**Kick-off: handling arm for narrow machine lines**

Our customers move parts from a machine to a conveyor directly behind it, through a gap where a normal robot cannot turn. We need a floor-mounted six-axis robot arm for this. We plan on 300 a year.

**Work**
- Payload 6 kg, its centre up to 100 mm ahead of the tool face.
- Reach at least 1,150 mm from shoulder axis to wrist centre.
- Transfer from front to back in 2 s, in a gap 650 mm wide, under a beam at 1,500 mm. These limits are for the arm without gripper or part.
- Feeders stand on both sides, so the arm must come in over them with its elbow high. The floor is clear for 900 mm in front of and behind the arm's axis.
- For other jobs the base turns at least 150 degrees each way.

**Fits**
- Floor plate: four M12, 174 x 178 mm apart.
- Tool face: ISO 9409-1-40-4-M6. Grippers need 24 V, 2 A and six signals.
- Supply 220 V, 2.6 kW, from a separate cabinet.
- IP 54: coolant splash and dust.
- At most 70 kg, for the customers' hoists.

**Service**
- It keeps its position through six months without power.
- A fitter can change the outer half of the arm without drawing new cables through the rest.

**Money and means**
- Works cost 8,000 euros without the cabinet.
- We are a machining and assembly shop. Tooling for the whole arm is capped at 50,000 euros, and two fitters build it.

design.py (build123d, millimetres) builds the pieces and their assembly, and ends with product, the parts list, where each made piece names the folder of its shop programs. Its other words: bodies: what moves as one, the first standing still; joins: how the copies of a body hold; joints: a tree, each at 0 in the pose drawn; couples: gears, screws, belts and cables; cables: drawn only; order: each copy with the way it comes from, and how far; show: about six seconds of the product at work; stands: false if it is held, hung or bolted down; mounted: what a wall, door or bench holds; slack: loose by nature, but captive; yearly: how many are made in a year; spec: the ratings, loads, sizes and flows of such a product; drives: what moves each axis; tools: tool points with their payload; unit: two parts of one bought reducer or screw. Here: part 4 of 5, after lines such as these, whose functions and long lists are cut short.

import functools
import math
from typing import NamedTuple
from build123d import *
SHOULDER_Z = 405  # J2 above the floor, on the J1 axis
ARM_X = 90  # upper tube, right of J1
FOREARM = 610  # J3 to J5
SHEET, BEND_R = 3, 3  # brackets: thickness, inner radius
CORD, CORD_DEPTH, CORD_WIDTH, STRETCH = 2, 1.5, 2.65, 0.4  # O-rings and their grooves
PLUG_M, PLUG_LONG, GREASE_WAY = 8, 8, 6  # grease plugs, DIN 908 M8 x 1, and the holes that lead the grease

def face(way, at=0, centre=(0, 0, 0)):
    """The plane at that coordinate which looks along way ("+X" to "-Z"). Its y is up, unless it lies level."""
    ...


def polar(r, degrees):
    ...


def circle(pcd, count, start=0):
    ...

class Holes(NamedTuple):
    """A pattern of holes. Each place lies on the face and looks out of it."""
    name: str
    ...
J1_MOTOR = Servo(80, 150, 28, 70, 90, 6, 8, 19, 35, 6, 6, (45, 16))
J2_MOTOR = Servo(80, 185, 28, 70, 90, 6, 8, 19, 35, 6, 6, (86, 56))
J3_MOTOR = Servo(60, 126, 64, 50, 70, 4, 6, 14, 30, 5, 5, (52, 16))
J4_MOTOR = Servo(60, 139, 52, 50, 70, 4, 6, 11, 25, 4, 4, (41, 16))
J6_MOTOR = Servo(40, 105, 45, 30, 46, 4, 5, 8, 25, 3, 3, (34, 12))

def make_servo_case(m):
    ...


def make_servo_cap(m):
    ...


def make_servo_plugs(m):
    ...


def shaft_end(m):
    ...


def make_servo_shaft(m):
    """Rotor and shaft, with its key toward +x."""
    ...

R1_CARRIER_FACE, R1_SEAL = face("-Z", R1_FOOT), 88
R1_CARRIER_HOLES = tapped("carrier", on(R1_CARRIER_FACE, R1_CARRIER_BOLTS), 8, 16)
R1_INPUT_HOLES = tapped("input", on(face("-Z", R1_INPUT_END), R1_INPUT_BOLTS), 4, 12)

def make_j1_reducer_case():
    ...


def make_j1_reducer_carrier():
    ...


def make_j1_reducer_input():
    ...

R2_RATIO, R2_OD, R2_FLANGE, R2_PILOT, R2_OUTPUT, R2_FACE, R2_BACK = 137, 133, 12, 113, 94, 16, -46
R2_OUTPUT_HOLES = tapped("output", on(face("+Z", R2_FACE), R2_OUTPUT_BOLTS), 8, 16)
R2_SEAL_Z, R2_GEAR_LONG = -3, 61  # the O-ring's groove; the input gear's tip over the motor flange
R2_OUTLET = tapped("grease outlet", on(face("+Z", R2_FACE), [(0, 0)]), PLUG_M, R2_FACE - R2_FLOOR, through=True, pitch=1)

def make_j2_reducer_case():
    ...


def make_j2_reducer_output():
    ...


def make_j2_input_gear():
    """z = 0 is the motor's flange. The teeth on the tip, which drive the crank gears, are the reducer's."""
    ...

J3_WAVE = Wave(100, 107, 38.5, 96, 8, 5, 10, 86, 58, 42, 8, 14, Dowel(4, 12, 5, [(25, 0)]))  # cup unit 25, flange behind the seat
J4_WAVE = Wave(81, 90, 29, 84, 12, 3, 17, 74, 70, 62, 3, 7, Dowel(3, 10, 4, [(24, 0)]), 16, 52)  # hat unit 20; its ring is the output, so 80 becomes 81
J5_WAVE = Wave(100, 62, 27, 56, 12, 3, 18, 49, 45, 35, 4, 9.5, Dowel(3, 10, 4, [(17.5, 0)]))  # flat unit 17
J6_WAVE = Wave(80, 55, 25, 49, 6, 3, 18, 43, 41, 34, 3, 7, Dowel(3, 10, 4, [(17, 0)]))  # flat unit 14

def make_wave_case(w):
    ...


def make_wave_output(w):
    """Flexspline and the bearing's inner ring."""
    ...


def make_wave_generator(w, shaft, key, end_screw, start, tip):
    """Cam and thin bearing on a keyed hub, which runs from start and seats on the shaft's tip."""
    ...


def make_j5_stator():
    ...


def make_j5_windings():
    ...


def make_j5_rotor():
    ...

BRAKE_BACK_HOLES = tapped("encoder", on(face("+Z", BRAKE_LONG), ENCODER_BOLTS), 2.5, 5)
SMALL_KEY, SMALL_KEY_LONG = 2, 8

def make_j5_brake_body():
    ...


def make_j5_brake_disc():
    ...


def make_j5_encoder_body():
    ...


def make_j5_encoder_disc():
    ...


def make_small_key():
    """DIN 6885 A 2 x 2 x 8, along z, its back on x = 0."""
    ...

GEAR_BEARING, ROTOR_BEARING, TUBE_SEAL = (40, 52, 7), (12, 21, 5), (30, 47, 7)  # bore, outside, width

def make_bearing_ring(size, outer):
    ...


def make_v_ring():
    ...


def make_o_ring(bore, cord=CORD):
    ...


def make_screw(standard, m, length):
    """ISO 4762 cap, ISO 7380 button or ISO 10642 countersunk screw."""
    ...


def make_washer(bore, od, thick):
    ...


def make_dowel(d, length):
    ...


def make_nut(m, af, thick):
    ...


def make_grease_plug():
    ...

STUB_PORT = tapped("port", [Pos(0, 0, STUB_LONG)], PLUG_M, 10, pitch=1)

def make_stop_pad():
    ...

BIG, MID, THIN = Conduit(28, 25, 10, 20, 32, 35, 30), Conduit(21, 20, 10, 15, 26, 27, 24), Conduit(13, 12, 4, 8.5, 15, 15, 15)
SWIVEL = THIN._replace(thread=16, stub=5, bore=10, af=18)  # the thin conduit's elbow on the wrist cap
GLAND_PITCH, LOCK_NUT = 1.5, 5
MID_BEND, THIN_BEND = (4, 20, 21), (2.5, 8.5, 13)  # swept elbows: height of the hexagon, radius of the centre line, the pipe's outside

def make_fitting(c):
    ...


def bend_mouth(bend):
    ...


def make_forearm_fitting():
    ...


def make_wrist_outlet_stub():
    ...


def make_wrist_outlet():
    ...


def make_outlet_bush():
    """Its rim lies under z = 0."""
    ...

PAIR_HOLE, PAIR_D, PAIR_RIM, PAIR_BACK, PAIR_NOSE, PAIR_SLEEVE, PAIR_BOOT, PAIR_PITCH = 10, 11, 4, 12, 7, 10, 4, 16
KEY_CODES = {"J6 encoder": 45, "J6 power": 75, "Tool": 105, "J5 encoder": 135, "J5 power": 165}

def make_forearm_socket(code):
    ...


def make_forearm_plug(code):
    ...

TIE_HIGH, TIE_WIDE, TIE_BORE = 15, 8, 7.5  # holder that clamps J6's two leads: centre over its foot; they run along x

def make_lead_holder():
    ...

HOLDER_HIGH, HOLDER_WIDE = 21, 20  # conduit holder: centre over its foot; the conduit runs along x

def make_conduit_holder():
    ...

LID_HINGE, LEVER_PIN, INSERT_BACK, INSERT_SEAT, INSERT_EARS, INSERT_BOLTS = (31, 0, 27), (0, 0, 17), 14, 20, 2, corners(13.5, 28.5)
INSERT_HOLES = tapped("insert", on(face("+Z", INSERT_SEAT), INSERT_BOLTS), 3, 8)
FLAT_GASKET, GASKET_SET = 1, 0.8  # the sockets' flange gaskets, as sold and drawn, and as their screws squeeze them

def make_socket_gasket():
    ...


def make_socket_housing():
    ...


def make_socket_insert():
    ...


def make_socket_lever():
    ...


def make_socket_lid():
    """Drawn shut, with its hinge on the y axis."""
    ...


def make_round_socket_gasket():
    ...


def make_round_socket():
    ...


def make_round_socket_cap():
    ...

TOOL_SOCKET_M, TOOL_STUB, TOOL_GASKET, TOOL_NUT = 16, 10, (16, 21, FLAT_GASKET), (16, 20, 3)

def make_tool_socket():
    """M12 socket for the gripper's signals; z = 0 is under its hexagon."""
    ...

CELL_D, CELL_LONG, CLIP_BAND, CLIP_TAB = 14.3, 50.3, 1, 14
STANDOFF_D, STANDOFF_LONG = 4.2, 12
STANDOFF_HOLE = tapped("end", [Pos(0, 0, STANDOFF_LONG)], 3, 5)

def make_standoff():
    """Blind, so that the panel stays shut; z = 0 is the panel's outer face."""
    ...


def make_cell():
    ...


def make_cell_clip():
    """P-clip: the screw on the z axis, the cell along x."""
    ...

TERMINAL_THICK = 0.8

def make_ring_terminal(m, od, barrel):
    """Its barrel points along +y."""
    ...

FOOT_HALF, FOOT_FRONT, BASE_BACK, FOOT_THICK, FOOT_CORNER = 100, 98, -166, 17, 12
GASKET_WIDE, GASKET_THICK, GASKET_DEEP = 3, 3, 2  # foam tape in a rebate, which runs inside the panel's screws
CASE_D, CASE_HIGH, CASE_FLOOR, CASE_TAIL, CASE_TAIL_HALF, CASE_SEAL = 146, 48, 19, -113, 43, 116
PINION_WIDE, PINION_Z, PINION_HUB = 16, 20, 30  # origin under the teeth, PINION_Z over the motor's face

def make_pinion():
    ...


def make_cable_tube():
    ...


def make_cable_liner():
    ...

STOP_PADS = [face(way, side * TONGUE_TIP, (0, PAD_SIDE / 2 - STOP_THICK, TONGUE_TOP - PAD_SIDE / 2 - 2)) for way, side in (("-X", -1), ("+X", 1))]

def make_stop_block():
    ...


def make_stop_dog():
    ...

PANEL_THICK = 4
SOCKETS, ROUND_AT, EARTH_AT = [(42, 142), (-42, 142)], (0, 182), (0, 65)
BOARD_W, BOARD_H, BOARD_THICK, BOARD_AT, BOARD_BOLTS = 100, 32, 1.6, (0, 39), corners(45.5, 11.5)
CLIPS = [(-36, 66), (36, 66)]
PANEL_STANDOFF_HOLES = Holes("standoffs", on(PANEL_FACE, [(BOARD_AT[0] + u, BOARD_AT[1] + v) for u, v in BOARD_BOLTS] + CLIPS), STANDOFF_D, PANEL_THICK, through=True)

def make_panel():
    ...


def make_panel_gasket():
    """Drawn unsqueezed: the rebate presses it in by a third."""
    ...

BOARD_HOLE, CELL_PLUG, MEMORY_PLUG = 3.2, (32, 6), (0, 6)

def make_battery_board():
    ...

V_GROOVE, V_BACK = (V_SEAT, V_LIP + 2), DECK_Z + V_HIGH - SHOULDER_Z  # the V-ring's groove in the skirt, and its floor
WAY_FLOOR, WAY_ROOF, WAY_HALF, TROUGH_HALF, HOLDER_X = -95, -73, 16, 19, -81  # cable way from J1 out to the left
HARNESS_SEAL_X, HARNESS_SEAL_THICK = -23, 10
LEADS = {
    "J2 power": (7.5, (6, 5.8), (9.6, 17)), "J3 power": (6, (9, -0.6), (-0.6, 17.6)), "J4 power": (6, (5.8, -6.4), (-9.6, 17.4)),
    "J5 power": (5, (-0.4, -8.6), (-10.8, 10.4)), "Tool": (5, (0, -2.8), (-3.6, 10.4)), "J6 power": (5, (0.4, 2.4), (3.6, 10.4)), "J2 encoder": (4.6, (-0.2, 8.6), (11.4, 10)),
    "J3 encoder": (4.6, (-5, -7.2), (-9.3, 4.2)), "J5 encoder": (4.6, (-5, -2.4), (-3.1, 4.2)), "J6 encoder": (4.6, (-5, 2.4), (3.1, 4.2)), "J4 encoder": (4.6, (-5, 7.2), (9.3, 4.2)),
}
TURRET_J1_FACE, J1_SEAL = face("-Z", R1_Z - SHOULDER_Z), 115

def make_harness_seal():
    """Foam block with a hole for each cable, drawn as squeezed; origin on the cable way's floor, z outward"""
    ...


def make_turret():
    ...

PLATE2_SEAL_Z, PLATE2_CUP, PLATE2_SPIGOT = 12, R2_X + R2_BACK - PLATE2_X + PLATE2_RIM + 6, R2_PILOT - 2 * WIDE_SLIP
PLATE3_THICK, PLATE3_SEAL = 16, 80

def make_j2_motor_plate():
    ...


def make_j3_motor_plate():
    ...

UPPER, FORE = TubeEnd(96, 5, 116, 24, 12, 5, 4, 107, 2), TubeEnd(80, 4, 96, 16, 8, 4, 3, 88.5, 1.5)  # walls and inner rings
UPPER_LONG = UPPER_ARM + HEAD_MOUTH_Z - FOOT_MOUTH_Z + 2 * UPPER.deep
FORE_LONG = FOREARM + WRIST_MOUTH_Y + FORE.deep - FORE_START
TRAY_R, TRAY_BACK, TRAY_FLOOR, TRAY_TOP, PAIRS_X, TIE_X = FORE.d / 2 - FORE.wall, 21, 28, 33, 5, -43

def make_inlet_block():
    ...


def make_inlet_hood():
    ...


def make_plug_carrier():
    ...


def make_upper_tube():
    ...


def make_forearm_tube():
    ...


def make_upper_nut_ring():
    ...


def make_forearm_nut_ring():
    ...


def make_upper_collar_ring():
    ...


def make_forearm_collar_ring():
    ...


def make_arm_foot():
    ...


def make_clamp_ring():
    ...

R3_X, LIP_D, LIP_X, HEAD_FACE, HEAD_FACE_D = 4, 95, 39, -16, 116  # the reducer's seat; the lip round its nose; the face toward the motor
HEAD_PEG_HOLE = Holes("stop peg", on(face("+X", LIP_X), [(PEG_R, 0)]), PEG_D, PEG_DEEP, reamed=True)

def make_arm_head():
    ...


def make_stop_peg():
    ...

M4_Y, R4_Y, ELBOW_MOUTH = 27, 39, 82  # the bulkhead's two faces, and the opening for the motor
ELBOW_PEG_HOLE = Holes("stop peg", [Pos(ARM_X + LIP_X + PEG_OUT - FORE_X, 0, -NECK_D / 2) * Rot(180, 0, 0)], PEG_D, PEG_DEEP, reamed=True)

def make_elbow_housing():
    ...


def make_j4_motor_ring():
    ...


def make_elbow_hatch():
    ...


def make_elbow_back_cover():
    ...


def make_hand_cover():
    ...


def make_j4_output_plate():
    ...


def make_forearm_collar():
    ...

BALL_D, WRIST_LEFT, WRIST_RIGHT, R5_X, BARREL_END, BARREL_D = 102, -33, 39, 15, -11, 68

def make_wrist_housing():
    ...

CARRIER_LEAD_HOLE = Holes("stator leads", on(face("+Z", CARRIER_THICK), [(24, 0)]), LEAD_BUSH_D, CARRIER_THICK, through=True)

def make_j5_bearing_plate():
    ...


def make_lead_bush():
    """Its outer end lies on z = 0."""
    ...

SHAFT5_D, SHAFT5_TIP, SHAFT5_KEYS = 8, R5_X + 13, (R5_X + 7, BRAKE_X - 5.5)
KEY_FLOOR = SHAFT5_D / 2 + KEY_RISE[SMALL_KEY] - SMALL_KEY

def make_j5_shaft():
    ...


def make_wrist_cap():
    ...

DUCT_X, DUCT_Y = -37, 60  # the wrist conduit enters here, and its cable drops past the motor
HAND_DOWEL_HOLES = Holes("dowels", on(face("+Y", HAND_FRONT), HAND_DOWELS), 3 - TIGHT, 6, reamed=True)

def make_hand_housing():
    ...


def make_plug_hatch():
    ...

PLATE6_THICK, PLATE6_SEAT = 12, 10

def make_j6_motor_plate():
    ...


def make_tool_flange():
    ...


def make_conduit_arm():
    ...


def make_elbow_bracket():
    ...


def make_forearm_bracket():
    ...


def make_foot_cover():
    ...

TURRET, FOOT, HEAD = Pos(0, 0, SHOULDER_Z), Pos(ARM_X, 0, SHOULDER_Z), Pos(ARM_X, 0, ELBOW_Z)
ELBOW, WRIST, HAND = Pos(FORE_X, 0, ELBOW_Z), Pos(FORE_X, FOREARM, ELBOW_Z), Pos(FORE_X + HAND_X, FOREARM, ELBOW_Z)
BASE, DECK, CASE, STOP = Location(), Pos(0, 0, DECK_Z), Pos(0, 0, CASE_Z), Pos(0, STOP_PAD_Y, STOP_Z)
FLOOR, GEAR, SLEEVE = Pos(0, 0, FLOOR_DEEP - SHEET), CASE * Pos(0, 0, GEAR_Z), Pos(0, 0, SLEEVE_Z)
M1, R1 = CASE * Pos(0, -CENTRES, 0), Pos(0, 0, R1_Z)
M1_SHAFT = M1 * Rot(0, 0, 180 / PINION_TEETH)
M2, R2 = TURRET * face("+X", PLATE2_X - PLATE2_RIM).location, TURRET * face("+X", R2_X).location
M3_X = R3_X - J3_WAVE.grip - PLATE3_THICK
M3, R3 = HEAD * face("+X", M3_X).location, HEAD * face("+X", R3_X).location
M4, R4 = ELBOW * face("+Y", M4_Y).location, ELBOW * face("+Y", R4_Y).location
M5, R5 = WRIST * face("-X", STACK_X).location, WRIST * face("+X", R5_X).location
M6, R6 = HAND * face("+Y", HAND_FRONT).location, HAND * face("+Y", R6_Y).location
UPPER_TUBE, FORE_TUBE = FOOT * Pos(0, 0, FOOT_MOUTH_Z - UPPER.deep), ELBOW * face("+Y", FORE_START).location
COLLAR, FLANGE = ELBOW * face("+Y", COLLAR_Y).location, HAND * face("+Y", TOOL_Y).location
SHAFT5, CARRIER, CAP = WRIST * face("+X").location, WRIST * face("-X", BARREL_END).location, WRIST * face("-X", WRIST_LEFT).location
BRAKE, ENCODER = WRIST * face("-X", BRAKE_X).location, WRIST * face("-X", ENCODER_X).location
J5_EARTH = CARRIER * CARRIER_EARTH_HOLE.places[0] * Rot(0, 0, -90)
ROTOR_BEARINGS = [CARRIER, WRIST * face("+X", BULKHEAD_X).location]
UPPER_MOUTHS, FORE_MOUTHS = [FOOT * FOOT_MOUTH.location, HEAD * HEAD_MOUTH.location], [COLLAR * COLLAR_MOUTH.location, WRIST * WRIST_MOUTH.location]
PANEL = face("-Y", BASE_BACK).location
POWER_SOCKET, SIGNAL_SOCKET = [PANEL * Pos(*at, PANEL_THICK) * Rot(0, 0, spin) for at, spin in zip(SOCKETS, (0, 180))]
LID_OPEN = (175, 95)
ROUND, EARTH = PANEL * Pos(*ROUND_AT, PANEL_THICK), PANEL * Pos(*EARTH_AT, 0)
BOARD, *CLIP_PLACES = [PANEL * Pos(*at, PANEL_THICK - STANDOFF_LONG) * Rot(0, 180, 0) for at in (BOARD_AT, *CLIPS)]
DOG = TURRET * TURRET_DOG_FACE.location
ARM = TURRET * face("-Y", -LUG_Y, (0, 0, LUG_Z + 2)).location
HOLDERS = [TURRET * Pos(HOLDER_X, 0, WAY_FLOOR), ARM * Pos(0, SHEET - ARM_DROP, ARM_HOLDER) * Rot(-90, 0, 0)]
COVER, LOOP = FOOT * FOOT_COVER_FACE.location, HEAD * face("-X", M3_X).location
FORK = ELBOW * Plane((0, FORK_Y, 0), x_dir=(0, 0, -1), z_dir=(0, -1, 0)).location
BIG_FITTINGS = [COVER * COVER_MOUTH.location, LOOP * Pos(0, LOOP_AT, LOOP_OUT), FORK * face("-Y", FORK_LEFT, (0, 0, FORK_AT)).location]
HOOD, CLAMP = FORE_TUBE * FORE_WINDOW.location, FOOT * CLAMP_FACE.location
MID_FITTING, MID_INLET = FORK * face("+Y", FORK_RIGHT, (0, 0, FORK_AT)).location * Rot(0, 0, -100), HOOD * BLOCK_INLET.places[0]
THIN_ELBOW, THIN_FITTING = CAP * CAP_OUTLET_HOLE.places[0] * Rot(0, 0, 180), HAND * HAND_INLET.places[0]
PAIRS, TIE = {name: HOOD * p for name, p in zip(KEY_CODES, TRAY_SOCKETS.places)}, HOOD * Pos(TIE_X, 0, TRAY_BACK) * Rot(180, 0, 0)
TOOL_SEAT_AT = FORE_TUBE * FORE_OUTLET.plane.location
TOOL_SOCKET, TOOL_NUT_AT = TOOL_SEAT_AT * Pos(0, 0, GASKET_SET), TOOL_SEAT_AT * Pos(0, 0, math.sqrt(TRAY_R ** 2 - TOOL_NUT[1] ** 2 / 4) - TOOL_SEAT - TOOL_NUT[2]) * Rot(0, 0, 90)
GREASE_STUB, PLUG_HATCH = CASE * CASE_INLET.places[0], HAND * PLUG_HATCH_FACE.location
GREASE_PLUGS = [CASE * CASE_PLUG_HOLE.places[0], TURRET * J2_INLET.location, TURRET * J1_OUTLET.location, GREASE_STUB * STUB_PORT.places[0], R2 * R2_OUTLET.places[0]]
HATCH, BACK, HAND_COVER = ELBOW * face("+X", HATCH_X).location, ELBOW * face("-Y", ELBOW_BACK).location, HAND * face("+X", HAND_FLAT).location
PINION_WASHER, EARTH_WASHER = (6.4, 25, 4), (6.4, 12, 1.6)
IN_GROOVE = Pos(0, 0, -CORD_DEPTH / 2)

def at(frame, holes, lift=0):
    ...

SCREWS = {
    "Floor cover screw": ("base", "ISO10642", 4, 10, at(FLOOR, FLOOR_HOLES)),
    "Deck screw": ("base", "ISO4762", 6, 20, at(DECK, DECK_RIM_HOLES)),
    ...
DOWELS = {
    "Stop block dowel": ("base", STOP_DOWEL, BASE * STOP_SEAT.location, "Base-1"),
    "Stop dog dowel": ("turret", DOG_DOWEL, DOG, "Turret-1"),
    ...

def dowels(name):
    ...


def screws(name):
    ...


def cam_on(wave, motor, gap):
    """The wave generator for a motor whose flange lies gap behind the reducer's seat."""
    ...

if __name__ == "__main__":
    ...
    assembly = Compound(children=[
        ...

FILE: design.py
        M1 * make_servo_case(J1_MOTOR),  # J1 motor-1
        M1 * make_servo_cap(J1_MOTOR),  # J1 motor cap-1
        M1 * make_servo_plugs(J1_MOTOR),  # J1 motor plugs-1
        M1_SHAFT * make_servo_shaft(J1_MOTOR),  # J1 motor shaft-1
        M1_SHAFT * Pos(0, 0, PINION_Z) * make_pinion(),  # Pinion-1
        M1_SHAFT * Pos(0, 0, PINION_Z + PINION_WIDE) * make_washer(*PINION_WASHER),  # Pinion washer-1
        R1 * make_j1_reducer_case(),  # J1 reducer case-1
        R1 * make_j1_reducer_carrier(),  # J1 reducer carrier-1
        R1 * R1_CARRIER_FACE.location * IN_GROOVE * make_o_ring(R1_SEAL),  # Carrier O-ring-1
        R1 * make_j1_reducer_input(),  # J1 reducer input-1
        TURRET * TURRET_J1_FACE.location * IN_GROOVE * make_o_ring(J1_SEAL),  # J1 O-ring-1
        SLEEVE * make_cable_tube(),  # Cable tube-1
        SLEEVE * make_cable_liner(),  # Cable liner-1
        TURRET * face("-Z", V_BACK).location * make_v_ring(),  # V-ring-1
        STOP * make_stop_block(),  # Stop block-1
        *[STOP * p.location * make_stop_pad() for p in STOP_PADS],  # Stop pad
        DOG * make_stop_dog(),  # Stop dog-1
        PANEL * make_panel(),  # Panel-1
        PANEL * make_panel_gasket(),  # Panel gasket-1
        SIGNAL_SOCKET * make_socket_housing(),  # Signal socket-1
        SIGNAL_SOCKET * make_socket_insert(),  # Signal insert-1
        SIGNAL_SOCKET * make_socket_lever(),  # Signal socket lever-1
        SIGNAL_SOCKET * Pos(LID_HINGE) * Rot(0, LID_OPEN[1], 0) * make_socket_lid(),  # Signal socket lid-1
        POWER_SOCKET * make_socket_housing(),  # Power socket-1
        POWER_SOCKET * make_socket_insert(),  # Power insert-1
        POWER_SOCKET * make_socket_lever(),  # Power socket lever-1
        POWER_SOCKET * Pos(LID_HINGE) * Rot(0, LID_OPEN[0], 0) * make_socket_lid(),  # Power socket lid-1
        *[p * make_socket_gasket() for p in (SIGNAL_SOCKET, POWER_SOCKET)],  # Socket gasket
        ROUND * make_round_socket_gasket(),  # Round socket gasket-1
        ROUND * make_round_socket(),  # Round socket-1
        ROUND * make_round_socket_cap(),  # Round socket cap-1
        EARTH * Pos(0, 0, PANEL_THICK) * make_washer(6, EARTH_WASHER[1], FLAT_GASKET),  # Earth seal-1
        EARTH * Pos(0, 0, PANEL_THICK + GASKET_SET) * make_washer(*EARTH_WASHER),  # Earth washer-1
        EARTH * Rot(0, 180, 0) * make_ring_terminal(6, 11, 5),  # Earth terminal-1
        EARTH * Rot(0, 180, 0) * Pos(0, 0, TERMINAL_THICK) * make_nut(6, 10, 5.2),  # Earth nut-1
        *[PANEL * p * Rot(0, 180, 0) * make_standoff() for p in PANEL_STANDOFF_HOLES.places],  # Standoff
        BOARD * make_battery_board(),  # Battery board-1
        *[p * make_cell_clip() for p in CLIP_PLACES],  # Cell clip
        *[p * Pos(-CELL_LONG / 2, CLIP_TAB, CELL_D / 2 + CLIP_BAND) * Rot(0, 90, 0) * make_cell() for p in CLIP_PLACES],  # Cell
        TURRET * make_turret(),  # Turret-1
        *[p * make_grease_plug() for p in GREASE_PLUGS],  # Grease plug
        TURRET * face("-X", HARNESS_SEAL_X, (0, 0, WAY_FLOOR)).location * make_harness_seal(),  # Harness seal-1
        ARM * make_conduit_arm(),  # Conduit arm-1
        *[p * make_conduit_holder() for p in HOLDERS],  # Conduit holder
        R2 * make_j2_reducer_case(),  # J2 reducer case-1
        R2 * make_j2_reducer_output(),  # J2 reducer output-1
        M2 * make_j2_input_gear(),  # J2 reducer input-1
        M2 * make_j2_motor_plate(),  # J2 motor plate-1
        *[p * make_o_ring(R2_PILOT - 2 * CORD_DEPTH) for p in (R2 * Pos(0, 0, R2_SEAL_Z), M2 * Pos(0, 0, PLATE2_SEAL_Z))],  # J2 O-ring
        *[p * face("-Z").location * IN_GROOVE * make_o_ring(J1_MOTOR.seal) for p in (M1, M2)],  # Motor O-ring
        M2 * make_servo_case(J2_MOTOR),  # J2 motor-1
        M2 * make_servo_cap(J2_MOTOR),  # J2 motor cap-1
        *[p * make_screw("ISO4762", 3, 20) for p in at(M2, J2_MOTOR.cap_holes)],  # J2 motor cap screw
        M2 * make_servo_plugs(J2_MOTOR),  # J2 motor plugs-1
        M2 * make_servo_shaft(J2_MOTOR),  # J2 motor shaft-1
        FOOT * make_arm_foot(),  # Arm foot-1
        CLAMP * make_clamp_ring(),  # Clamp ring-1
        COVER * make_foot_cover(),  # Foot cover-1
        UPPER_TUBE * make_upper_tube(),  # Upper tube-1
        *[UPPER_TUBE * Pos(0, 0, z) * make_upper_nut_ring() for z in (0, UPPER_LONG - UPPER.deep)],  # Upper nut ring
        *[p * make_upper_collar_ring() for p in UPPER_MOUTHS],  # Upper collar ring
        *[p * Pos(0, 0, -0.4 * UPPER.cord) * make_o_ring(UPPER.spigot, UPPER.cord) for p in UPPER_MOUTHS],  # Upper O-ring
        HEAD * make_arm_head(),  # Arm head-1
        *[p * make_stop_peg() for p in at(HEAD, HEAD_PEG_HOLE) + at(ELBOW, ELBOW_PEG_HOLE)],  # Stop peg
        R3 * make_wave_case(J3_WAVE),  # J3 reducer case-1
        R3 * make_wave_output(J3_WAVE),  # J3 reducer output-1
        R3 * cam_on(J3_WAVE, J3_MOTOR, R3_X - M3_X),  # J3 wave generator-1
        M3 * make_j3_motor_plate(),  # J3 motor plate-1
        M3 * Pos(0, 0, PLATE3_THICK) * IN_GROOVE * make_o_ring(PLATE3_SEAL),  # J3 O-ring-1
        M3 * face("-Z").location * IN_GROOVE * make_o_ring(J3_MOTOR.seal),  # J3 motor O-ring-1
        M3 * make_servo_case(J3_MOTOR),  # J3 motor-1
        M3 * make_servo_cap(J3_MOTOR),  # J3 motor cap-1
        M3 * make_servo_plugs(J3_MOTOR),  # J3 motor plugs-1
        M3 * make_servo_shaft(J3_MOTOR),  # J3 motor shaft-1
        LOOP * make_elbow_bracket(),  # Elbow bracket-1
        *[p * make_fitting(BIG) for p in BIG_FITTINGS],  # Conduit fitting
        *[p * Pos(0, 0, -SHEET - LOCK_NUT) * make_nut(BIG.thread, BIG.af, LOCK_NUT) for p in BIG_FITTINGS],  # Fitting nut
        ELBOW * make_elbow_housing(),  # Elbow housing-1
        HATCH * make_elbow_hatch(),  # Elbow hatch-1
        BACK * make_elbow_back_cover(),  # Elbow back cover-1
        M4 * make_servo_case(J4_MOTOR),  # J4 motor-1
        M4 * make_servo_cap(J4_MOTOR),  # J4 motor cap-1
        M4 * make_servo_plugs(J4_MOTOR),  # J4 motor plugs-1
        M4 * make_servo_shaft(J4_MOTOR),  # J4 motor shaft-1
        M4 * make_j4_motor_ring(),  # J4 motor ring-1
        R4 * make_wave_case(J4_WAVE),  # J4 reducer case-1
        R4 * make_wave_output(J4_WAVE),  # J4 reducer output-1
        R4 * cam_on(J4_WAVE, J4_MOTOR, R4_Y - M4_Y),  # J4 wave generator-1
        FORK * make_forearm_bracket(),  # Forearm bracket-1
        MID_FITTING * make_forearm_fitting(),  # Forearm fitting-1
        MID_FITTING * Pos(0, 0, -SHEET - LOCK_NUT) * make_nut(MID.thread, MID.af, LOCK_NUT),  # Forearm fitting nut-1
        COLLAR * make_j4_output_plate(),  # J4 output plate-1
        COLLAR * make_forearm_collar(),  # Forearm collar-1
        FORE_TUBE * make_forearm_tube(),  # Forearm tube-1
        *[FORE_TUBE * Pos(0, 0, z) * make_forearm_nut_ring() for z in (0, FORE_LONG - FORE.deep)],  # Forearm nut ring
        *[p * make_forearm_collar_ring() for p in FORE_MOUTHS],  # Forearm collar ring
        *[p * Pos(0, 0, -0.4 * FORE.cord) * make_o_ring(FORE.spigot, FORE.cord) for p in FORE_MOUTHS],  # Forearm O-ring
        HOOD * make_plug_carrier(),  # Plug carrier-1
        PAIRS["J6 power"] * make_forearm_socket(KEY_CODES["J6 power"]),  # Forearm J6 power socket-1
        PAIRS["J6 power"] * make_forearm_plug(KEY_CODES["J6 power"]),  # Forearm J6 power plug-1
        PAIRS["J6 encoder"] * make_forearm_socket(KEY_CODES["J6 encoder"]),  # Forearm J6 encoder socket-1
        PAIRS["J6 encoder"] * make_forearm_plug(KEY_CODES["J6 encoder"]),  # Forearm J6 encoder plug-1
        PAIRS["Tool"] * make_forearm_socket(KEY_CODES["Tool"]),  # Forearm tool socket-1
        PAIRS["Tool"] * make_forearm_plug(KEY_CODES["Tool"]),  # Forearm tool plug-1
        PAIRS["J5 encoder"] * make_forearm_socket(KEY_CODES["J5 encoder"]),  # Forearm J5 encoder socket-1
        PAIRS["J5 encoder"] * make_forearm_plug(KEY_CODES["J5 encoder"]),  # Forearm J5 encoder plug-1
        PAIRS["J5 power"] * make_forearm_socket(KEY_CODES["J5 power"]),  # Forearm J5 power socket-1
        PAIRS["J5 power"] * make_forearm_plug(KEY_CODES["J5 power"]),  # Forearm J5 power plug-1
        TIE * make_lead_holder(),  # Lead holder-1
        HOOD * make_inlet_block(),  # Inlet block-1
        HOOD * make_inlet_hood(),  # Inlet hood-1
        MID_INLET * make_fitting(MID),  # Forearm inlet-1
        TOOL_SOCKET * make_tool_socket(),  # Tool socket-1
        TOOL_SEAT_AT * make_washer(*TOOL_GASKET),  # Tool socket gasket-1
        TOOL_NUT_AT * make_nut(*TOOL_NUT),  # Tool socket nut-1
        WRIST * make_wrist_housing(),  # Wrist housing-1
        M5 * make_j5_stator(),  # J5 stator-1
        M5 * make_j5_windings(),  # J5 windings-1
        M5 * make_j5_rotor(),  # J5 rotor-1
        SHAFT5 * make_j5_shaft(),  # J5 shaft-1
        *[SHAFT5 * Pos(KEY_FLOOR, 0, z) * make_small_key() for z in SHAFT5_KEYS],  # J5 key
        *[p * make_bearing_ring(ROTOR_BEARING, True) for p in ROTOR_BEARINGS],  # Rotor bearing outer
        *[p * make_bearing_ring(ROTOR_BEARING, False) for p in ROTOR_BEARINGS],  # Rotor bearing inner
        CARRIER * make_j5_bearing_plate(),  # J5 bearing plate-1
        *[p * make_lead_bush() for p in at(CARRIER, CARRIER_LEAD_HOLE)],  # Lead bush
        J5_EARTH * make_ring_terminal(3, 6, 3),  # J5 earth terminal-1
        BRAKE * make_j5_brake_body(),  # J5 brake-1
        BRAKE * Rot(0, 0, 180) * make_j5_brake_disc(),  # J5 brake disc-1
        ENCODER * make_j5_encoder_body(),  # J5 encoder-1
        ENCODER * make_j5_encoder_disc(),  # J5 encoder disc-1
        CAP * make_wrist_cap(),  # Wrist cap-1
        THIN_ELBOW * make_wrist_outlet_stub(),  # Wrist outlet stub-1
        THIN_ELBOW * make_wrist_outlet(),  # Wrist outlet-1
        THIN_ELBOW * Pos(0, 0, -SWIVEL.stub - 0.2) * make_outlet_bush(),  # Outlet bush-1
        R5 * make_wave_case(J5_WAVE),  # J5 reducer case-1
        R5 * make_wave_output(J5_WAVE),  # J5 reducer output-1
        R5 * make_wave_generator(J5_WAVE, SHAFT5_D, SMALL_KEY, 3, 0, SHAFT5_TIP - R5_X),  # J5 wave generator-1
        HAND * make_hand_housing(),  # Hand housing-1
        *[p * make_dowel(3, 10) for p in at(HAND, HAND_DOWEL_HOLES, -HAND_DOWEL_HOLES.depth)],  # Hand dowel
        HAND_COVER * make_hand_cover(),  # Hand cover-1
        PLUG_HATCH * make_plug_hatch(),  # Plug hatch-1
        THIN_FITTING * make_fitting(THIN),  # Hand inlet-1
        M6 * make_j6_motor_plate(),  # J6 motor plate-1
        M6 * make_servo_case(J6_MOTOR),  # J6 motor-1
        M6 * make_servo_cap(J6_MOTOR),  # J6 motor cap-1
        M6 * make_servo_plugs(J6_MOTOR),  # J6 motor plugs-1
        M6 * make_servo_shaft(J6_MOTOR),  # J6 motor shaft-1
        R6 * make_wave_case(J6_WAVE),  # J6 reducer case-1
        R6 * make_wave_output(J6_WAVE),  # J6 reducer output-1
        R6 * cam_on(J6_WAVE, J6_MOTOR, PLATE6_SEAT),  # J6 wave generator-1
        FLANGE * make_tool_flange(),  # Tool flange-1
        *dowels("Stop block dowel"),  # Stop block dowel
        *dowels("Stop dog dowel"),  # Stop dog dowel
        *dowels("J1 dowel"),  # J1 dowel
        *dowels("J2 dowel"),  # J2 dowel
        *dowels("J3 dowel"),  # J3 dowel
        *dowels("J4 dowel"),  # J4 dowel
        *dowels("Collar dowel"),  # Collar dowel
        *dowels("J5 dowel"),  # J5 dowel
        *dowels("J6 dowel"),  # J6 dowel
        *screws("Floor cover screw"),  # Floor cover screw
        *screws("Deck screw"),  # Deck screw
        *screws("Carrier screw"),  # Carrier screw
        *screws("Gear case screw"),  # Gear case screw
        *screws("J1 motor screw"),  # J1 motor screw
        *screws("Stop block screw"),  # Stop block screw
        *screws("Stop foot screw"),  # Stop foot screw
        *screws("Panel screw"),  # Panel screw
        *screws("Socket screw"),  # Socket screw
        *screws("Insert screw"),  # Insert screw
        *screws("Round socket screw"),  # Round socket screw
        *screws("Earth screw"),  # Earth screw
        *screws("Board screw"),  # Board screw
        *screws("Clip screw"),  # Clip screw
        *screws("Pinion screw"),  # Pinion screw
        *screws("Centre gear screw"),  # Centre gear screw
        *screws("J1 reducer screw"),  # J1 reducer screw
        *screws("Cable tube screw"),  # Cable tube screw
        *screws("Trough holder screw"),  # Trough holder screw
        *screws("Arm holder screw"),  # Arm holder screw
        *screws("Conduit arm screw"),  # Conduit arm screw
        *screws("Stop dog screw"),  # Stop dog screw
        *screws("J2 reducer screw"),  # J2 reducer screw
        *screws("J2 plate screw"),  # J2 plate screw
        *screws("J2 motor screw"),  # J2 motor screw
        *screws("J2 gear screw"),  # J2 gear screw
        *screws("J2 output screw"),  # J2 output screw
        *screws("Foot cover screw"),  # Foot cover screw
        *screws("Foot tube screw"),  # Foot tube screw
        *screws("Head tube screw"),  # Head tube screw
        *screws("Upper bonding screw"),  # Upper bonding screw
        *screws("Foot ring screw"),  # Foot ring screw
        *screws("Head ring screw"),  # Head ring screw
        *screws("Head clip screw"),  # Head clip screw
        *screws("J3 keeper screw"),  # J3 keeper screw
        *screws("J3 reducer screw"),  # J3 reducer screw
        *screws("Elbow bracket screw"),  # Elbow bracket screw
        *screws("J3 motor screw"),  # J3 motor screw
        *screws("J3 cam screw"),  # J3 cam screw
        *screws("J3 output screw"),  # J3 output screw
        *screws("Hatch screw"),  # Hatch screw
        *screws("Back cover screw"),  # Back cover screw
        *screws("J4 motor screw"),  # J4 motor screw
        *screws("J4 reducer screw"),  # J4 reducer screw
        *screws("Forearm bracket screw"),  # Forearm bracket screw
        *screws("J4 cam screw"),  # J4 cam screw
        *screws("J4 output screw"),  # J4 output screw
        *screws("Collar tube screw"),  # Collar tube screw
        *screws("Wrist tube screw"),  # Wrist tube screw
        *screws("Forearm bonding screw"),  # Forearm bonding screw
        *screws("Hood screw"),  # Hood screw
        *screws("Inlet block screw"),  # Inlet block screw
        *screws("Lead holder screw"),  # Lead holder screw
        *screws("Collar ring screw"),  # Collar ring screw
        *screws("Wrist ring screw"),  # Wrist ring screw
        *screws("Bearing plate screw"),  # Bearing plate screw
        *screws("J5 earth screw"),  # J5 earth screw
        *screws("Brake screw"),  # Brake screw
        *screws("Encoder screw"),  # Encoder screw
        *screws("Wrist cap screw"),  # Wrist cap screw
        *screws("J5 reducer screw"),  # J5 reducer screw
        *screws("J5 cam screw"),  # J5 cam screw
        *screws("J5 output screw"),  # J5 output screw
        *screws("Hand cover screw"),  # Hand cover screw
        *screws("Hand clip screw"),  # Hand clip screw
        *screws("Plug hatch screw"),  # Plug hatch screw
        *screws("J6 plate screw"),  # J6 plate screw
        *screws("J6 motor screw"),  # J6 motor screw
        *screws("J6 reducer screw"),  # J6 reducer screw
        *screws("J6 cam screw"),  # J6 cam screw
        *screws("Flange screw"),  # Flange screw
    ])


# ================================================================ harness
# A way is a list of (body, point, heading). A place gives its z axis as the heading; through a bare point the way is rounded.
def way(body, *points, frame=Location()):
    return [(body, (frame * p).position, (frame * p).z_axis.direction) if isinstance(p, Location) else (body, (frame * Pos(*p)).position, None) for p in points]


def along(place, *zs):
    return [place * Pos(0, 0, z) for z in zs]


def aimed(axis, *point):
    return Plane(point, z_dir=axis).location


def headed(stops):
    steps = [b[1] - a[1] for a, b in zip(stops, stops[1:])]
    rounded = [(a / a.dot(a) + b / b.dot(b)).normalized() for a, b in zip(steps[:1] + steps, steps + steps[-1:])]
    return [(body, point, free if axis is None else axis * math.copysign(1, axis.dot(free))) for (body, point, axis), free in zip(stops, rounded)]


def strand(stops, up, slot):
    """The way of one cable that lies at slot (to the right, up) in a bundle, which is not twisted."""
    up, stops, out = Vector(up), headed(stops), []
    for (_, _, last), (body, point, heading) in zip(stops[:1] + stops, stops):
        up = up - (last + heading) * up.dot(heading) / (1 + last.dot(heading))
        out.append((body, point + heading.cross(up) * slot[0] + up * slot[1], heading))
    return out


def cable(d, finish, stops):
    """Between two headings at right angles it takes a quarter turn."""
    stops, through = headed(stops), []
    for (body, a, ahead), (_, b, after) in zip(stops, stops[1:]):
        through.append((body, a, ahead))
        u, v = ahead * (b - a).dot(ahead), after * (b - a).dot(after)
        skew = b - a - u - v
        for cos, sin in (polar(1, 30), polar(1, 60)) if abs(ahead.dot(after)) < 0.01 else ():
            through.append((body, a + u * sin + v * (1 - cos) + skew * sin ** 2, (u * cos + v * sin + skew * 2 * sin * cos).normalized()))
    return {"d": d, "finish": finish, "through": [[body, [round(v, 2) for v in p], [round(v, 3) for v in heading]] for body, p, heading in through + stops[-1:]]}


def plug(place, m, k):
    """The middle of a motor's power (0) or encoder (1) plug, with the motor's axes."""
    return place * Pos(0, -m.frame / 2 - m.plug[2] / 2, m.plugs[k] - m.length)


XP, XM, YP, YM, ZP, ZM = [1, 0, 0], [-1, 0, 0], [0, 1, 0], [0, -1, 0], [0, 0, 1], [0, 0, -1]
POWER, SIGNAL, CONDUIT, EARTHED = "black rubber", "dark grey rubber", "black plastic", "yellow plastic"
# Free lengths between the mouths, and the most that the joint's range needs on bends of three diameters: shoulder 399 and 385, forearm 531 and 520, wrist 125 and 119.
# Where they lie slack the corrugated conduits bend tighter, but no cable in them goes under three of its own diameters.
MID_MOUTH, THIN_MOUTH = MID_FITTING * bend_mouth(MID_BEND).location, THIN_ELBOW * bend_mouth(THIN_BEND).location
SHOULDER_LOOP = (way("turret", *along(HOLDERS[0] * Pos(0, 0, HOLDER_HIGH) * Rot(0, -90, 0), -12, 0), (-112, -9, 330), (-128, -35, 327), (-124, -73, 323), (-78, -117, 317),
                     *along(HOLDERS[1] * Pos(0, 0, HOLDER_HIGH) * Rot(0, 90, 0), -10, 10), (58, -150, 314), (90, -185, 324), (116, -205, 350), (135, -197, 386), (144, -160, 412))
                 + way("upper arm", (147, -108, 412), (145, -54, 393), *along(BIG_FITTINGS[0], BIG.long, 12)))
ELBOW_LOOP = (way("upper arm", *along(BIG_FITTINGS[1], 12, 34), (-48, -10, 1160), (-84, -40, 1135), (-96, -75, 1105), (-75, -115, 1076), (-25, -140, 1064), (52, -142, 1074))
              + way("elbow", (132, -140, 1098), *along(BIG_FITTINGS[2], 34, 12)))
FOREARM_LOOP = (way("elbow", *along(MID_MOUTH, 5, 19), (294, -30, 1087), (318, 45, 1068))
                + way("forearm", (348, 120, 1040), (355, 190, 1032), (328, 255, 1056), (287, 315, 1091), *along(MID_INLET, MID.long, 9)))
WRIST_LOOP = way("swivel", *along(THIN_MOUTH, 3, 12)) + way("hand", aimed((*polar(1, 58), 0), -45, 45, 0), aimed(XP, -9, 65, 0), frame=WRIST) + way("hand", *along(THIN_FITTING, THIN.long, 6))

# Places in the three bundles, which are 19.6, 17.2 and 13.6 across, in bores of 20, 20 and 15
IN_SHOULDER = {"Tool": (0, 0)} | {name: polar(6.8, angle) for name, angle in {
    "J6 power": 14, "J3 power": 63, "J4 power": 116, "J5 power": 165, "J3 encoder": 208, "J5 encoder": 249, "J6 encoder": 290, "J4 encoder": 331}.items()}
IN_ELBOW = {"Tool": (0, 0)} | dict(zip(["J4 power", "J4 encoder", "J6 power", "J6 encoder", "J5 encoder", "J5 power"], circle(11.2, 6, 20)))
IN_FOREARM = dict(zip(["Tool", "J5 power", "J5 encoder", "J6 encoder", "J6 power"], circle(8.6, 5, 190)))
TO_UPPER_TUBE = SHOULDER_LOOP + way("upper arm", *along(BIG_FITTINGS[0], -8), (88, 30, 434), (82, 31, 461), (87, 13, 518), aimed(ZP, ARM_X, 0, 600))
PAST_J3 = way("upper arm", (56, -17, 1051), (46, -36, 1074), (42, -55, 1112), (55, -45, 1148), (50, -7.5, 1165), aimed(XM, 30, 1, 1166))
TO_J4 = way("upper arm", aimed(ZP, 84, 0, 930), (78, 5, 1001), (67, -5, 1031)) + PAST_J3 + ELBOW_LOOP + way("elbow", *along(BIG_FITTINGS[2], -6))
TO_HOOD = way("elbow", *along(MID_FITTING, -8, MID_BEND[0]), MID_MOUTH) + FOREARM_LOOP + way("forearm", *along(MID_INLET, -8))
# The cables are of the torsion-rated kind, for 180 degrees a metre. Below the cable tube they hang on down the axis, and lie in two loose folds, power at the right and signals at the left,
# as far as the inserts' tongues. Each is free for 0.95 m or more, which takes J1's 170 degrees; the folds also let the panel come out by 150 mm with all its cables on.
INSERT_Y, FOLD_AXIS, FOLD_X, FOLD_BACK, FOLD_LEVELS, FOLD_R = BASE_BACK - PANEL_THICK + INSERT_BACK, 4.5, 54.5, -103, (29.5, 86, 154), 25
FOLD_NOSE = 46  # the upper fold follows the column's wall this far toward the front

def fold(side):
    """The middle of one bundle, from the cable tube to the back of its insert."""
    low, middle, high = FOLD_LEVELS
    axis, x, r = side * FOLD_AXIS, side * FOLD_X, (middle - low) / 2
    (u, v), (out_u, out_v) = polar(FOLD_X, FOLD_NOSE), polar((high - middle) / 2, FOLD_NOSE + 90)
    wall = [(aimed(YP, x, 0, z), aimed((side * out_u, out_v, 0), side * u, v, z)) for z in (middle, high)]
    return way("base", aimed(ZM, axis, 0, 150), aimed(ZM, axis, 0, low + FOLD_R), aimed(XP, axis + side * FOLD_R, 0, low), aimed(YM, x, -FOLD_R, low), aimed(YM, x, FOLD_BACK, low),
               aimed(ZP, x, FOLD_BACK - r, low + r), aimed(YP, x, FOLD_BACK, middle), *wall[0], aimed(ZP, side * (u + out_u), v + out_v, (middle + high) / 2), *wall[1][::-1],
               aimed(YM, x, -90, high), *[aimed(YM, side * SOCKETS[0][0], y, high) for y in (INSERT_Y + 14, INSERT_Y)])


def riser(name):
    """From the back of a connector, through its fold, up the cable tube and through the seal."""
    d, (x, y), (across, high) = LEADS[name]
    side, top = 1 if "power" in name else -1, SHOULDER_Z + WAY_FLOOR + high
    stops = strand(fold(side), YP, (x - side * FOLD_AXIS, y))[::-1]
    if name == "Tool":
        stops[:2] = way("base", aimed(YP, 0, -158, ROUND_AT[1]), aimed(XM, -16, -142, ROUND_AT[1]), (-39, -134, 177), (-53, -114, 165))
    r = 3.2 * d if high < d else x - HARNESS_SEAL_X  # the seal's lowest row turns late, clear of the liner's mouth
    return stops + way("turret", aimed(ZP, x, y, top - r), aimed(XM, x - r, across, top), aimed(XM, HARNESS_SEAL_X - HARNESS_SEAL_THICK, across, top))


# Under the hood each cable passes the others' plugs by these points, and arches down into its own from this angle
ARCH_R, HOOD_LANES = 15.5, {"J6 encoder": (180,), "J6 power": (162,), "Tool": (150, (-46, 4.5, 50), (-27, 11, 57)), "J5 encoder": (195, (-36, -5.5, 61.5), (-13, -5.5, 62.5)), "J5 power": (210, (-38, -8.5, 56), (-18, -10.8, 59), (3, -11, 62.5))}


def arch(name):
    (angle, *passing), boot = HOOD_LANES[name], PAIR_RIM + PAIR_SLEEVE
    x, y = polar(ARCH_R, angle)
    return way("forearm", *passing, frame=HOOD) + way("forearm", aimed((x, y, 0), x, y, boot + ARCH_R), Pos(0, 0, boot), frame=PAIRS[name])


def lead(name, *tail):
    """A cable from the base, as far as each bundle has a place for it, and on into its plug under the hood or along its own tail."""
    stops = riser(name)
    for slots, stretch, up in ((IN_SHOULDER, TO_UPPER_TUBE, ZP), (IN_ELBOW, TO_J4, XP), (IN_FOREARM, TO_HOOD, ZP)):
        stops += strand(stretch, up, slots[name]) if name in slots else []
    return cable(LEADS[name][0], POWER if "power" in name else SIGNAL, stops + (arch(name) if name in PAIRS else []) + [stop for part in tail for stop in part])


# Beyond the hood each motor has two thin leads with a braided screen and a PUR jacket. One holds three phases and earth of 0.34 mm2 and the brake's pair; the other the encoder's three pairs.
# J6's lie side by side, 7.5 across, in bores of 8.5 and more. From their holder they run back and fold forward again, so that 0.7 m is free for J5's 120 degrees.
THIN_LEADS, J6_FOLD = {"power": 4, "encoder": 3.5}, (-345, -30)  # diameters; the fold's y from the wrist, and x of the way forward
J5_BREAKOUT, RAMP_WAY = (-20, -36, 10), (*polar(1, 145), 0)  # the jacket of J5's power lead ends here; the heading between the brake and the cap's lip
J5_TAILS = {"phase": [(-22, -30, 6.5), (-21, -26, 3.5), aimed(XP, -16, -24, 1.2), (-10, -22.5, 1)], "earth": [(-23, -27, 15), (-22, -19, 23), aimed(YP, -19.6, -10, 26)], "brake": [(-22, -28, 10), (-24, -19, 9)]}


def socket_back(name):
    return way("forearm", PAIRS[name] * Pos(0, 0, -PAIR_BACK))


def j5_lead(use):
    z, y = J5_BREAKOUT[2], PAIRS[f"J5 {use}"].position.Y - FOREARM + 24
    points = ([aimed(YP, -2, y, z), aimed((-1, 4, 0), *J5_BREAKOUT)] if use == "power" else
              [aimed(YP, -2, y, -z), aimed(YP, -21.5, -50, -8.5), aimed(YP, -21.5, -37.5, -8.5), aimed(RAMP_WAY, -26.5, -27.5, -8.5), aimed(RAMP_WAY, -30, -25, -8.5), aimed(YP, -34.7, -16, -8.5), (-34.5, -7, -8)])
    return cable(THIN_LEADS[use], POWER if use == "power" else SIGNAL, socket_back(f"J5 {use}") + way("forearm", *points, frame=WRIST))


def j5_core(name, x=0, z=0):
    return cable(1.3, EARTHED if name == "earth" else POWER, way("forearm", aimed((-1, 4, 0), *J5_BREAKOUT), *J5_TAILS[name], frame=WRIST * Pos(x, 0, z)))


def j6_lead(use):
    """From the back of its socket through the holder, the bush and the wrist's conduit to its plug on the J6 motor."""
    power, (back, far), ring = use == "power", J6_FOLD, TRAY_BACK - TIE_HIGH
    aside, r = THIN_LEADS["encoder"] / 2 if power else -THIN_LEADS["power"] / 2, (ring - far) / 2
    forearm = (way("forearm", aimed(YM, ring, PAIRS[f"J6 {use}"].position.Y - FOREARM - 16, 0), aimed(YM, ring, back, 0), aimed(XM, ring - r, back - r, 0), aimed(YP, far, back, 0), aimed(YP, far, -150, 0),
                   aimed(YP, -21.5, -62, 0), aimed(YP, -21.5, -38.5, 0), aimed(RAMP_WAY, -26.8, -28, 0), aimed(RAMP_WAY, -37.8, -20.3, 0), frame=WRIST)
               + way("swivel", aimed((*polar(1, 174), 0), -43.5, -18.5, 0), aimed((*polar(1, 132), 0), -51.5, -14.4, 0), aimed(YP, -54.8, -6, 0), frame=WRIST) + WRIST_LOOP[1:-2])
    hand = way("hand", (DUCT_X - 22, DUCT_Y + 2.5 + 0.3 * aside, 0.7 * aside), aimed(XP, DUCT_X - 9, DUCT_Y, 0), aimed(XP, DUCT_X, DUCT_Y, 0.5), aimed(ZM, DUCT_X + 12.5, DUCT_Y, -12), aimed(XP, DUCT_X + 25, DUCT_Y, -24.5), frame=HAND * Pos(0, -aside, 0))
    socket = [aimed(ZP, -0.5, -0.5, 44.5), aimed(ZP, 0, 0, 6)] if power else [aimed(ZP, -16.5, -0.5, 54.5), aimed(ZP, -16.5, -0.5, 11.5), aimed(XP, -5, 0, 0)]
    return cable(THIN_LEADS[use], POWER if power else SIGNAL,
                 socket_back(f"J6 {use}") + strand(forearm, ZP, (0, aside)) + hand + way("hand", *socket, frame=plug(M6, J6_MOTOR, not power)))


def cell_lead(k, end):
    """From one end of a cell to its plug on the battery board."""
    out = math.copysign(1, -CLIPS[k][0])
    pole = CLIP_PLACES[k] * Pos(end * CELL_LONG / 2, CLIP_TAB, CELL_D / 2 + CLIP_BAND)
    return cable(1.4, "red plastic" if end > 0 else "black plastic", way("base", (0, 0, 0), (end * 3.5, -4, 1), (0, -16, 5), frame=pole) + way("base", (out * CELL_PLUG[0] - end * 1.25, CELL_PLUG[1] + 6, 15), (out * CELL_PLUG[0] - end * 1.25, CELL_PLUG[1], BOARD_THICK), frame=BOARD))


# ================================================================ product
RED, BLACK, BRIGHT = "#d5301c paint", "black paint", "anodised aluminium"
A356, AL, STEEL_SHEET, GEAR_STEEL = "aluminium A356", "aluminium 6061-T6", "structural steel S355", "case-hardening steel 16MnCr5"  # the foundry heat treats A356 to T6
MADE = {
    "Base": ("cast iron", BLACK), "Deck": (AL, "dark grey paint"), "Gear case": (AL, "aluminium"), "Centre gear": (GEAR_STEEL, "steel"), "Pinion": (GEAR_STEEL, "steel"),
    "Cable tube": ("steel C45", "steel"), "Stop block": (STEEL_SHEET, "blackened steel"), "Stop dog": ("alloy steel 42CrMo4", "blackened steel"), "Panel": ("mild steel S235", BLACK),
    "Battery board": ("FR4", "green"), "Turret": (A356, RED), "Conduit arm": (STEEL_SHEET, BLACK), "J2 motor plate": (AL, BLACK), "Arm foot": (A356, RED),
    "Foot cover": (STEEL_SHEET, BLACK), "Upper tube": (AL, BRIGHT), "Upper nut ring": (AL, "aluminium"), "Upper collar ring": (AL, RED), "Arm head": (A356, RED),
    "J3 motor plate": (AL, BRIGHT), "Elbow bracket": (STEEL_SHEET, "zinc steel"), "Elbow housing": (A356, RED), "Elbow hatch": ("aluminium 5052-H32", RED),
    "Elbow back cover": ("aluminium 5052-H32", BLACK), "Forearm bracket": (STEEL_SHEET, "zinc steel"), "Forearm collar": (AL, RED), "Forearm tube": (AL, BRIGHT),
    "Forearm nut ring": (AL, "aluminium"), "Forearm collar ring": (AL, RED), "Wrist housing": (A356, RED), "J5 shaft": ("alloy steel 42CrMo4", "steel"),
    "J5 bearing plate": (AL, "aluminium"), "Wrist cap": (AL, RED), "Hand housing": (A356, RED), "Hand cover": ("aluminium 5052-H32", RED), "J6 motor plate": (AL, RED),
    "Tool flange": ("alloy steel 42CrMo4", "nickel"), "J4 output plate": (AL, RED), "Floor cover": ("mild steel S235", "zinc steel"),
    "Clamp ring": (STEEL_SHEET, "zinc steel"), "Stop peg": ("mild steel S235", "zinc steel"), "Inlet hood": (AL, RED), "Plug carrier": (AL, "aluminium"), "Plug hatch": ("aluminium 5052-H32", RED),
    "Rating plate": ("aluminium 5052-H32", BRIGHT), "Inlet block": (AL, RED), "J4 motor ring": (AL, "aluminium"), "Cable liner": ("acetal (POM)", "white plastic"),
}
PAINTED_OVER = [f"{place} {what} screw" for place in ("Foot", "Head", "Collar", "Wrist") for what in ("tube", "ring")]
COUNTS = {name: len(row[4]) for name, row in SCREWS.items()} | {name: len(row[1].points) for name, row in DOWELS.items()} | {"Standoff": 6, "Conduit fitting": 3, "Fitting nut": 3}
PAIR_SOCKETS, PAIR_PLUGS = ([f"Forearm {name.replace('Tool', 'tool')} {part}" for name in KEY_CODES] for part in ("socket", "plug"))
COUNTS |= {"Grease plug": 5, "J2 motor cap screw": 4} | dict.fromkeys(
    ["Drain plug", "Stop pad", "Stop peg", "Hand dowel", "Socket gasket", "Cell clip", "Cell", "Conduit holder", "J2 O-ring", "Motor O-ring", "Upper nut ring", "Upper collar ring", "Upper O-ring",
     "Forearm nut ring", "Forearm collar ring", "Forearm O-ring", "J5 key", "Rotor bearing outer", "Rotor bearing inner"], 2)


def copies(*names):
    """All copies of each piece; a name with its number stands for itself."""
    return [copy for name in names for copy in ([name] if name.rpartition("-")[2].isdigit() else [f"{name}-{k + 1}" for k in range(COUNTS.get(name, 1))])]


def bought(what, material, finish, grams, *threads):
    listed = [t for h in threads for t in (h.threads() if isinstance(h, Holes) else [h])]
    return {"bought": what, "material": material, "finish": finish, "grams": grams} | ({"threads": listed} if listed else {})


def thread(male, d, length, pitch=GLAND_PITCH):
    return {"male": male, "d": d, "pitch": pitch, "from": [0, 0, 0], "to": [0, 0, -length if male else length]}


def servo(joint, m, rating, grams, cap):
    what = f"AC servo motor {m.frame} mm frame, 220 V {rating}, with 24 V brake, 17-bit absolute encoder, oil seal and plugs"
    screw = {f"{joint} motor cap screw": bought(what, "steel", "zinc steel", 1.3)} if m.cap_holes.places else {}
    return screw | {f"{joint} motor": bought(what, "aluminium, steel and copper", BLACK, round(0.55 * grams)), f"{joint} motor cap": bought(what, "aluminium and steel", cap, round(0.22 * grams)),
            f"{joint} motor plugs": bought(what, "zinc", "nickel" if joint in ("J2", "J3") else "black plastic", 30 if m.frame > 40 else 12), f"{joint} motor shaft": bought(what, "steel", "steel", round(0.21 * grams), shaft_end(m))}


def wave_unit(joint, w, size, torque, grams, case=0.55, tilt=()):
    what = f"strain wave reducer, {size} with crossed roller bearing, {w.ratio} to 1, {torque} N m" + (f", tilting moment {tilt[0]} N m running and {tilt[1]} static" if tilt else "")
    return {f"{joint} reducer case": bought(what, "alloy steel", "grey steel", round(case * grams)), f"{joint} reducer output": bought(what, "bearing steel", "bright steel", round((0.88 - case) * grams), w.output_holes),
            f"{joint} wave generator": bought(what, "bearing steel", "bright steel", round(0.12 * grams))}


def panel_socket(use, contacts):
    what = f"heavy-duty panel connector size 10B, 42 {contacts} and earth, 250 V 10 A, with strain relief, lever and lid"
    return {f"{use} socket": bought(what, "aluminium A380", "light grey paint", 110, INSERT_HOLES), f"{use} insert": bought(what, "PC", "#b3a66a plastic", 60),
            f"{use} socket lever": bought(what, "stainless steel", "stainless steel", 25), f"{use} socket lid": bought(what, "PC", "#8a8580 plastic", 25)}


def motor(joint):
    return [f"{joint} motor", f"{joint} motor cap", f"{joint} motor plugs"] + ["J2 motor cap screw"] * (joint == "J2")


def body(name, *pieces):
    return copies(*pieces, *[piece for piece, row in (SCREWS | DOWELS).items() if row[0] == name])


def put(way, travel, *names):
    return {"put": [c for name in names for c in ([name] if name[0] == "@" else copies(name))], "from": way, "travel": travel}


def axis_of(place):
    return [round(v, 6) for v in place.z_axis.direction]


def drive_in(*names):
    """A step for each direction in which these screws go in."""
    steps = []
    for name in names:
        ways = {}
        for copy, place in zip(copies(name), SCREWS[name][4]):
            ways.setdefault(tuple(axis_of(place)), []).append(copy)
        steps += [put(list(way), SCREWS[name][3] + 20, *some) for way, some in ways.items()]
    return steps


def drive_beside(name):
    """A collar ring's screws come in from the side, and are driven along the tube."""
    *_, length, places = SCREWS[name]
    middle = sum((p.position for p in places), Vector()) / len(places)
    return [{"put": [copy], "path": [[round(v, 3) for v in move] for move in (p.z_axis.direction * (length + 5), p.position - middle)]} for copy, p in zip(copies(name), places)]


def group(name, *steps):
    return {"group": name, "steps": [s for step in steps for s in (step if isinstance(step, list) else [step])]}


def dowelled(joint, way):
    """A strain wave unit takes its dowel on the bench, while an anvil still reaches the back of its output."""
    return group(f"{joint.lower()} reducer", put(way, 0, f"{joint} reducer case", f"{joint} reducer output"), put(way, 10, f"{joint} dowel"))


def fit_gland(fitting, nut, place):
    return [put(axis_of(place), 14, fitting), put([-v for v in axis_of(place)], 9, nut)]


def hinge(name, on_body, moves, place, axis, *span):
    return {"name": name, "type": "hinge", "on": on_body, "moves": moves, "at": list(place.position), "axis": axis} | ({"range": list(span)} if span else {})


R1_NAME = "hollow cycloidal reducer, size 10, with main bearings and seal, 27 to 1, 98 N m, bore 33"
R2_NAME = "cycloidal reducer, size 25, with main bearings, seal and input gear, 137 to 1, 245 N m"
FRAMELESS = "frameless torque motor 50 x 8, bore 26, 0.25 N m, wound for 310 V"
BRAKE_NAME, ENCODER_NAME = "thin spring-applied brake 0.3 N m, 24 V 5 W, bore 8, 44 x 12, with pilots", "kit encoder, 17-bit multi-turn absolute, 5 V, bore 6, with pilot"
ROUND_NAME = "round flange socket, 8 poles, 24 V 2 A, with cap"
GEAR_BEARING_NAME = "thin section bearing 40 x 52 x 7, radial"
SWIVEL_NAME = "sealed swivel conduit elbow 13, M16, free to turn"

product = {
    "name": "Six-axis 6 kg swing-through arm",
    "yearly": 300,
    "stands": False,
    "mounted": copies("Base"),  # four M12 and two dowels into a flat plate; the J1 motor and gears come out from below, behind the floor cover
    "pieces": {
        **{name: {"folder": name.lower().replace(" ", "_"), "material": material, "finish": finish} for name, (material, finish) in MADE.items()},
        **{name: {"bought": f"{standard} M{m}x{length}", "finish": RED if name in PAINTED_OVER else "zinc steel" if standard == "ISO7380" else "blackened steel"} for name, (_, standard, m, length, _) in SCREWS.items()},
        **servo("J1", J1_MOTOR, "750 W, 2.4 N m", 3200, BLACK),
        **servo("J2", J2_MOTOR, "1 kW, 3.2 N m", 4100, BLACK),
        **servo("J3", J3_MOTOR, "400 W, 1.27 N m", 1600, "aluminium"),
        **servo("J4", J4_MOTOR, "200 W, 0.64 N m", 1400, "aluminium"),
        **servo("J6", J6_MOTOR, "100 W, 0.32 N m", 650, "aluminium"),
        "J1 reducer case": bought(R1_NAME, "alloy steel", "blackened steel", 2000),
        "J1 reducer carrier": bought(R1_NAME, "alloy steel", "grey steel", 1700, R1_CARRIER_HOLES),
        "J1 reducer input": bought(R1_NAME, "alloy steel", "bright steel", 900, R1_INPUT_HOLES),
        "J2 reducer case": bought(R2_NAME, "alloy steel", "blackened steel", 1300),
        "J2 reducer output": bought(R2_NAME, "alloy steel", "grey steel", 2500, R2_OUTPUT_HOLES, R2_OUTLET),
        "J2 reducer input": bought(R2_NAME, "alloy steel", "bright steel", 160),
        **wave_unit("J3", J3_WAVE, "high-torque cup unit 25", 87, 1500, case=0.69, tilt=(156, 470)),
        **wave_unit("J4", J4_WAVE, "hat unit 20", 34, 810, case=0.45, tilt=(187, 770)),
        **wave_unit("J5", J5_WAVE, "flat unit 17", 16, 460),
        **wave_unit("J6", J6_WAVE, "flat unit 14", 5.4, 350),
        "J5 stator": bought(FRAMELESS, "laminated silicon steel", "steel", 40),
        "J5 windings": bought(FRAMELESS, "copper, potted", "copper", 36),
        "J5 rotor": bought(FRAMELESS, "steel ring with neodymium magnets", "nickel", 33),
        "J5 brake": bought(BRAKE_NAME, "steel", "zinc steel", 105, BRAKE_BACK_HOLES),
        "J5 brake disc": bought(BRAKE_NAME, "steel", "blackened steel", 12),
        "J5 encoder": bought(ENCODER_NAME, "PBT", "black plastic", 6),
        "J5 encoder disc": bought(ENCODER_NAME, "aluminium", "aluminium", 3),
        "J5 key": bought("parallel key DIN 6885 A 2 x 2 x 8", "steel C45", "steel", 0.3),
        "Rotor bearing outer": {"bought": "BEARING 6801"},  # the 2RS kind, whose seals keep the reducer's grease from the motor and brake
        "Rotor bearing inner": {"bought": "BEARING 6801"},
        "Gear bearing outer": bought(GEAR_BEARING_NAME, "bearing steel", "bright steel", 22),
        "Gear bearing inner": bought(GEAR_BEARING_NAME, "bearing steel", "bright steel", 12),
        "Tube seal": bought("shaft seal 30 x 47 x 7, form A", "rubber NBR", "black rubber", 12),
        **{name: {"bought": f"ORING {bore:g}x{cord:g}", "material": "rubber NBR"} for name, bore, cord in [
            ("Gear case O-ring", CASE_SEAL, CORD), ("Carrier O-ring", R1_SEAL, CORD), ("J1 O-ring", J1_SEAL, CORD), ("J2 O-ring", R2_PILOT - 2 * CORD_DEPTH, CORD), ("Motor O-ring", J1_MOTOR.seal, CORD), ("J3 O-ring", PLATE3_SEAL, CORD),
            ("J3 motor O-ring", J3_MOTOR.seal, CORD), ("Upper O-ring", UPPER.spigot, UPPER.cord), ("Forearm O-ring", FORE.spigot, FORE.cord)]},
        "Grease plug": bought("screw plug DIN 908 M8 x 1, with sealing ring", "steel", RED, 5, thread(True, PLUG_M, PLUG_LONG, 1)),
        "Grease stub": bought("grease nipple extension M8 x 1, 22 long", "steel", "zinc steel", 17, thread(True, PLUG_M, PLUG_LONG, 1), STUB_PORT),
        "Stub sleeve": bought("rubber sealing sleeve 11.2 x 16 x 7", "rubber NBR", "black rubber", 1),
        "Drain plug": bought("breather and drain plug M8 x 1, sintered, IP 54", "sintered bronze", "brass", 2, thread(True, PLUG_M, PLUG_LONG, 1)),
        "Stop pad": bought("self-adhesive polyurethane buffer 12 x 12 x 3, 90 Shore A", "TPU", "black rubber", 0.5),
        **{name: bought(f"hardened dowel pin {pin.d} m6 x {pin.length}, steel, ISO 8734", "hardened steel, 60 HRC", "ground steel", round(0.0061 * pin.d ** 2 * pin.length, 1)) for name, (_, pin, _, _) in DOWELS.items()},
        "Pinion washer": bought("shaft end washer 6.4 x 25 x 4", "steel", "zinc steel", 14),
        "Deck dowel": {"bought": "ISO2338 6x16"},
        "Hand dowel": {"bought": "ISO2338 3x10"},
        "Earth seal": bought("sealing washer 6 x 12 x 1", "rubber NBR", "black rubber", 0.1),  # under the stud's head; the nut inside clamps the terminal metal to metal
        "Earth washer": {"bought": "ISO7089 M6"},
        "Earth nut": {"bought": "ISO4032 M6"},
        "Earth terminal": bought("ring terminal M6, bare", "copper", "tin", 2),
        "Standoff": bought(f"blind self-clinching standoff M3 x {STANDOFF_LONG}", "steel", BLACK, 1, STANDOFF_HOLE),
        "Panel gasket": bought(f"self-adhesive sealing tape {GASKET_WIDE} x {GASKET_THICK}, closed-cell EPDM foam", "foam", "black rubber", 1),
        "Harness seal": bought("cable entry seal, 11 holes, closed-cell EPDM foam", "foam", "black rubber", 1),
        "J5 earth terminal": bought("ring terminal M3, bare", "copper", "tin", 0.5),
        "Cell": bought("lithium cell ER14505, AA size, 3.6 V 2.4 Ah, with leads and plug", "steel", "purple plastic", 19),
        "Cell clip": bought("nylon P-clip 14", "PA6", "white plastic", 1.5),
        **panel_socket("Power", "pins"),
        **panel_socket("Signal", "sleeves"),
        "Socket gasket": bought("flange gasket for a size 10B panel housing", "rubber NBR", "black rubber", 3),
        "Round socket gasket": bought("flange gasket for a round socket, 26 square", "rubber NBR", "black rubber", 0.5),
        "Round socket": bought(ROUND_NAME, "zinc", "nickel", 22),
        "Round socket cap": bought(ROUND_NAME, "PA6", "black plastic", 2),
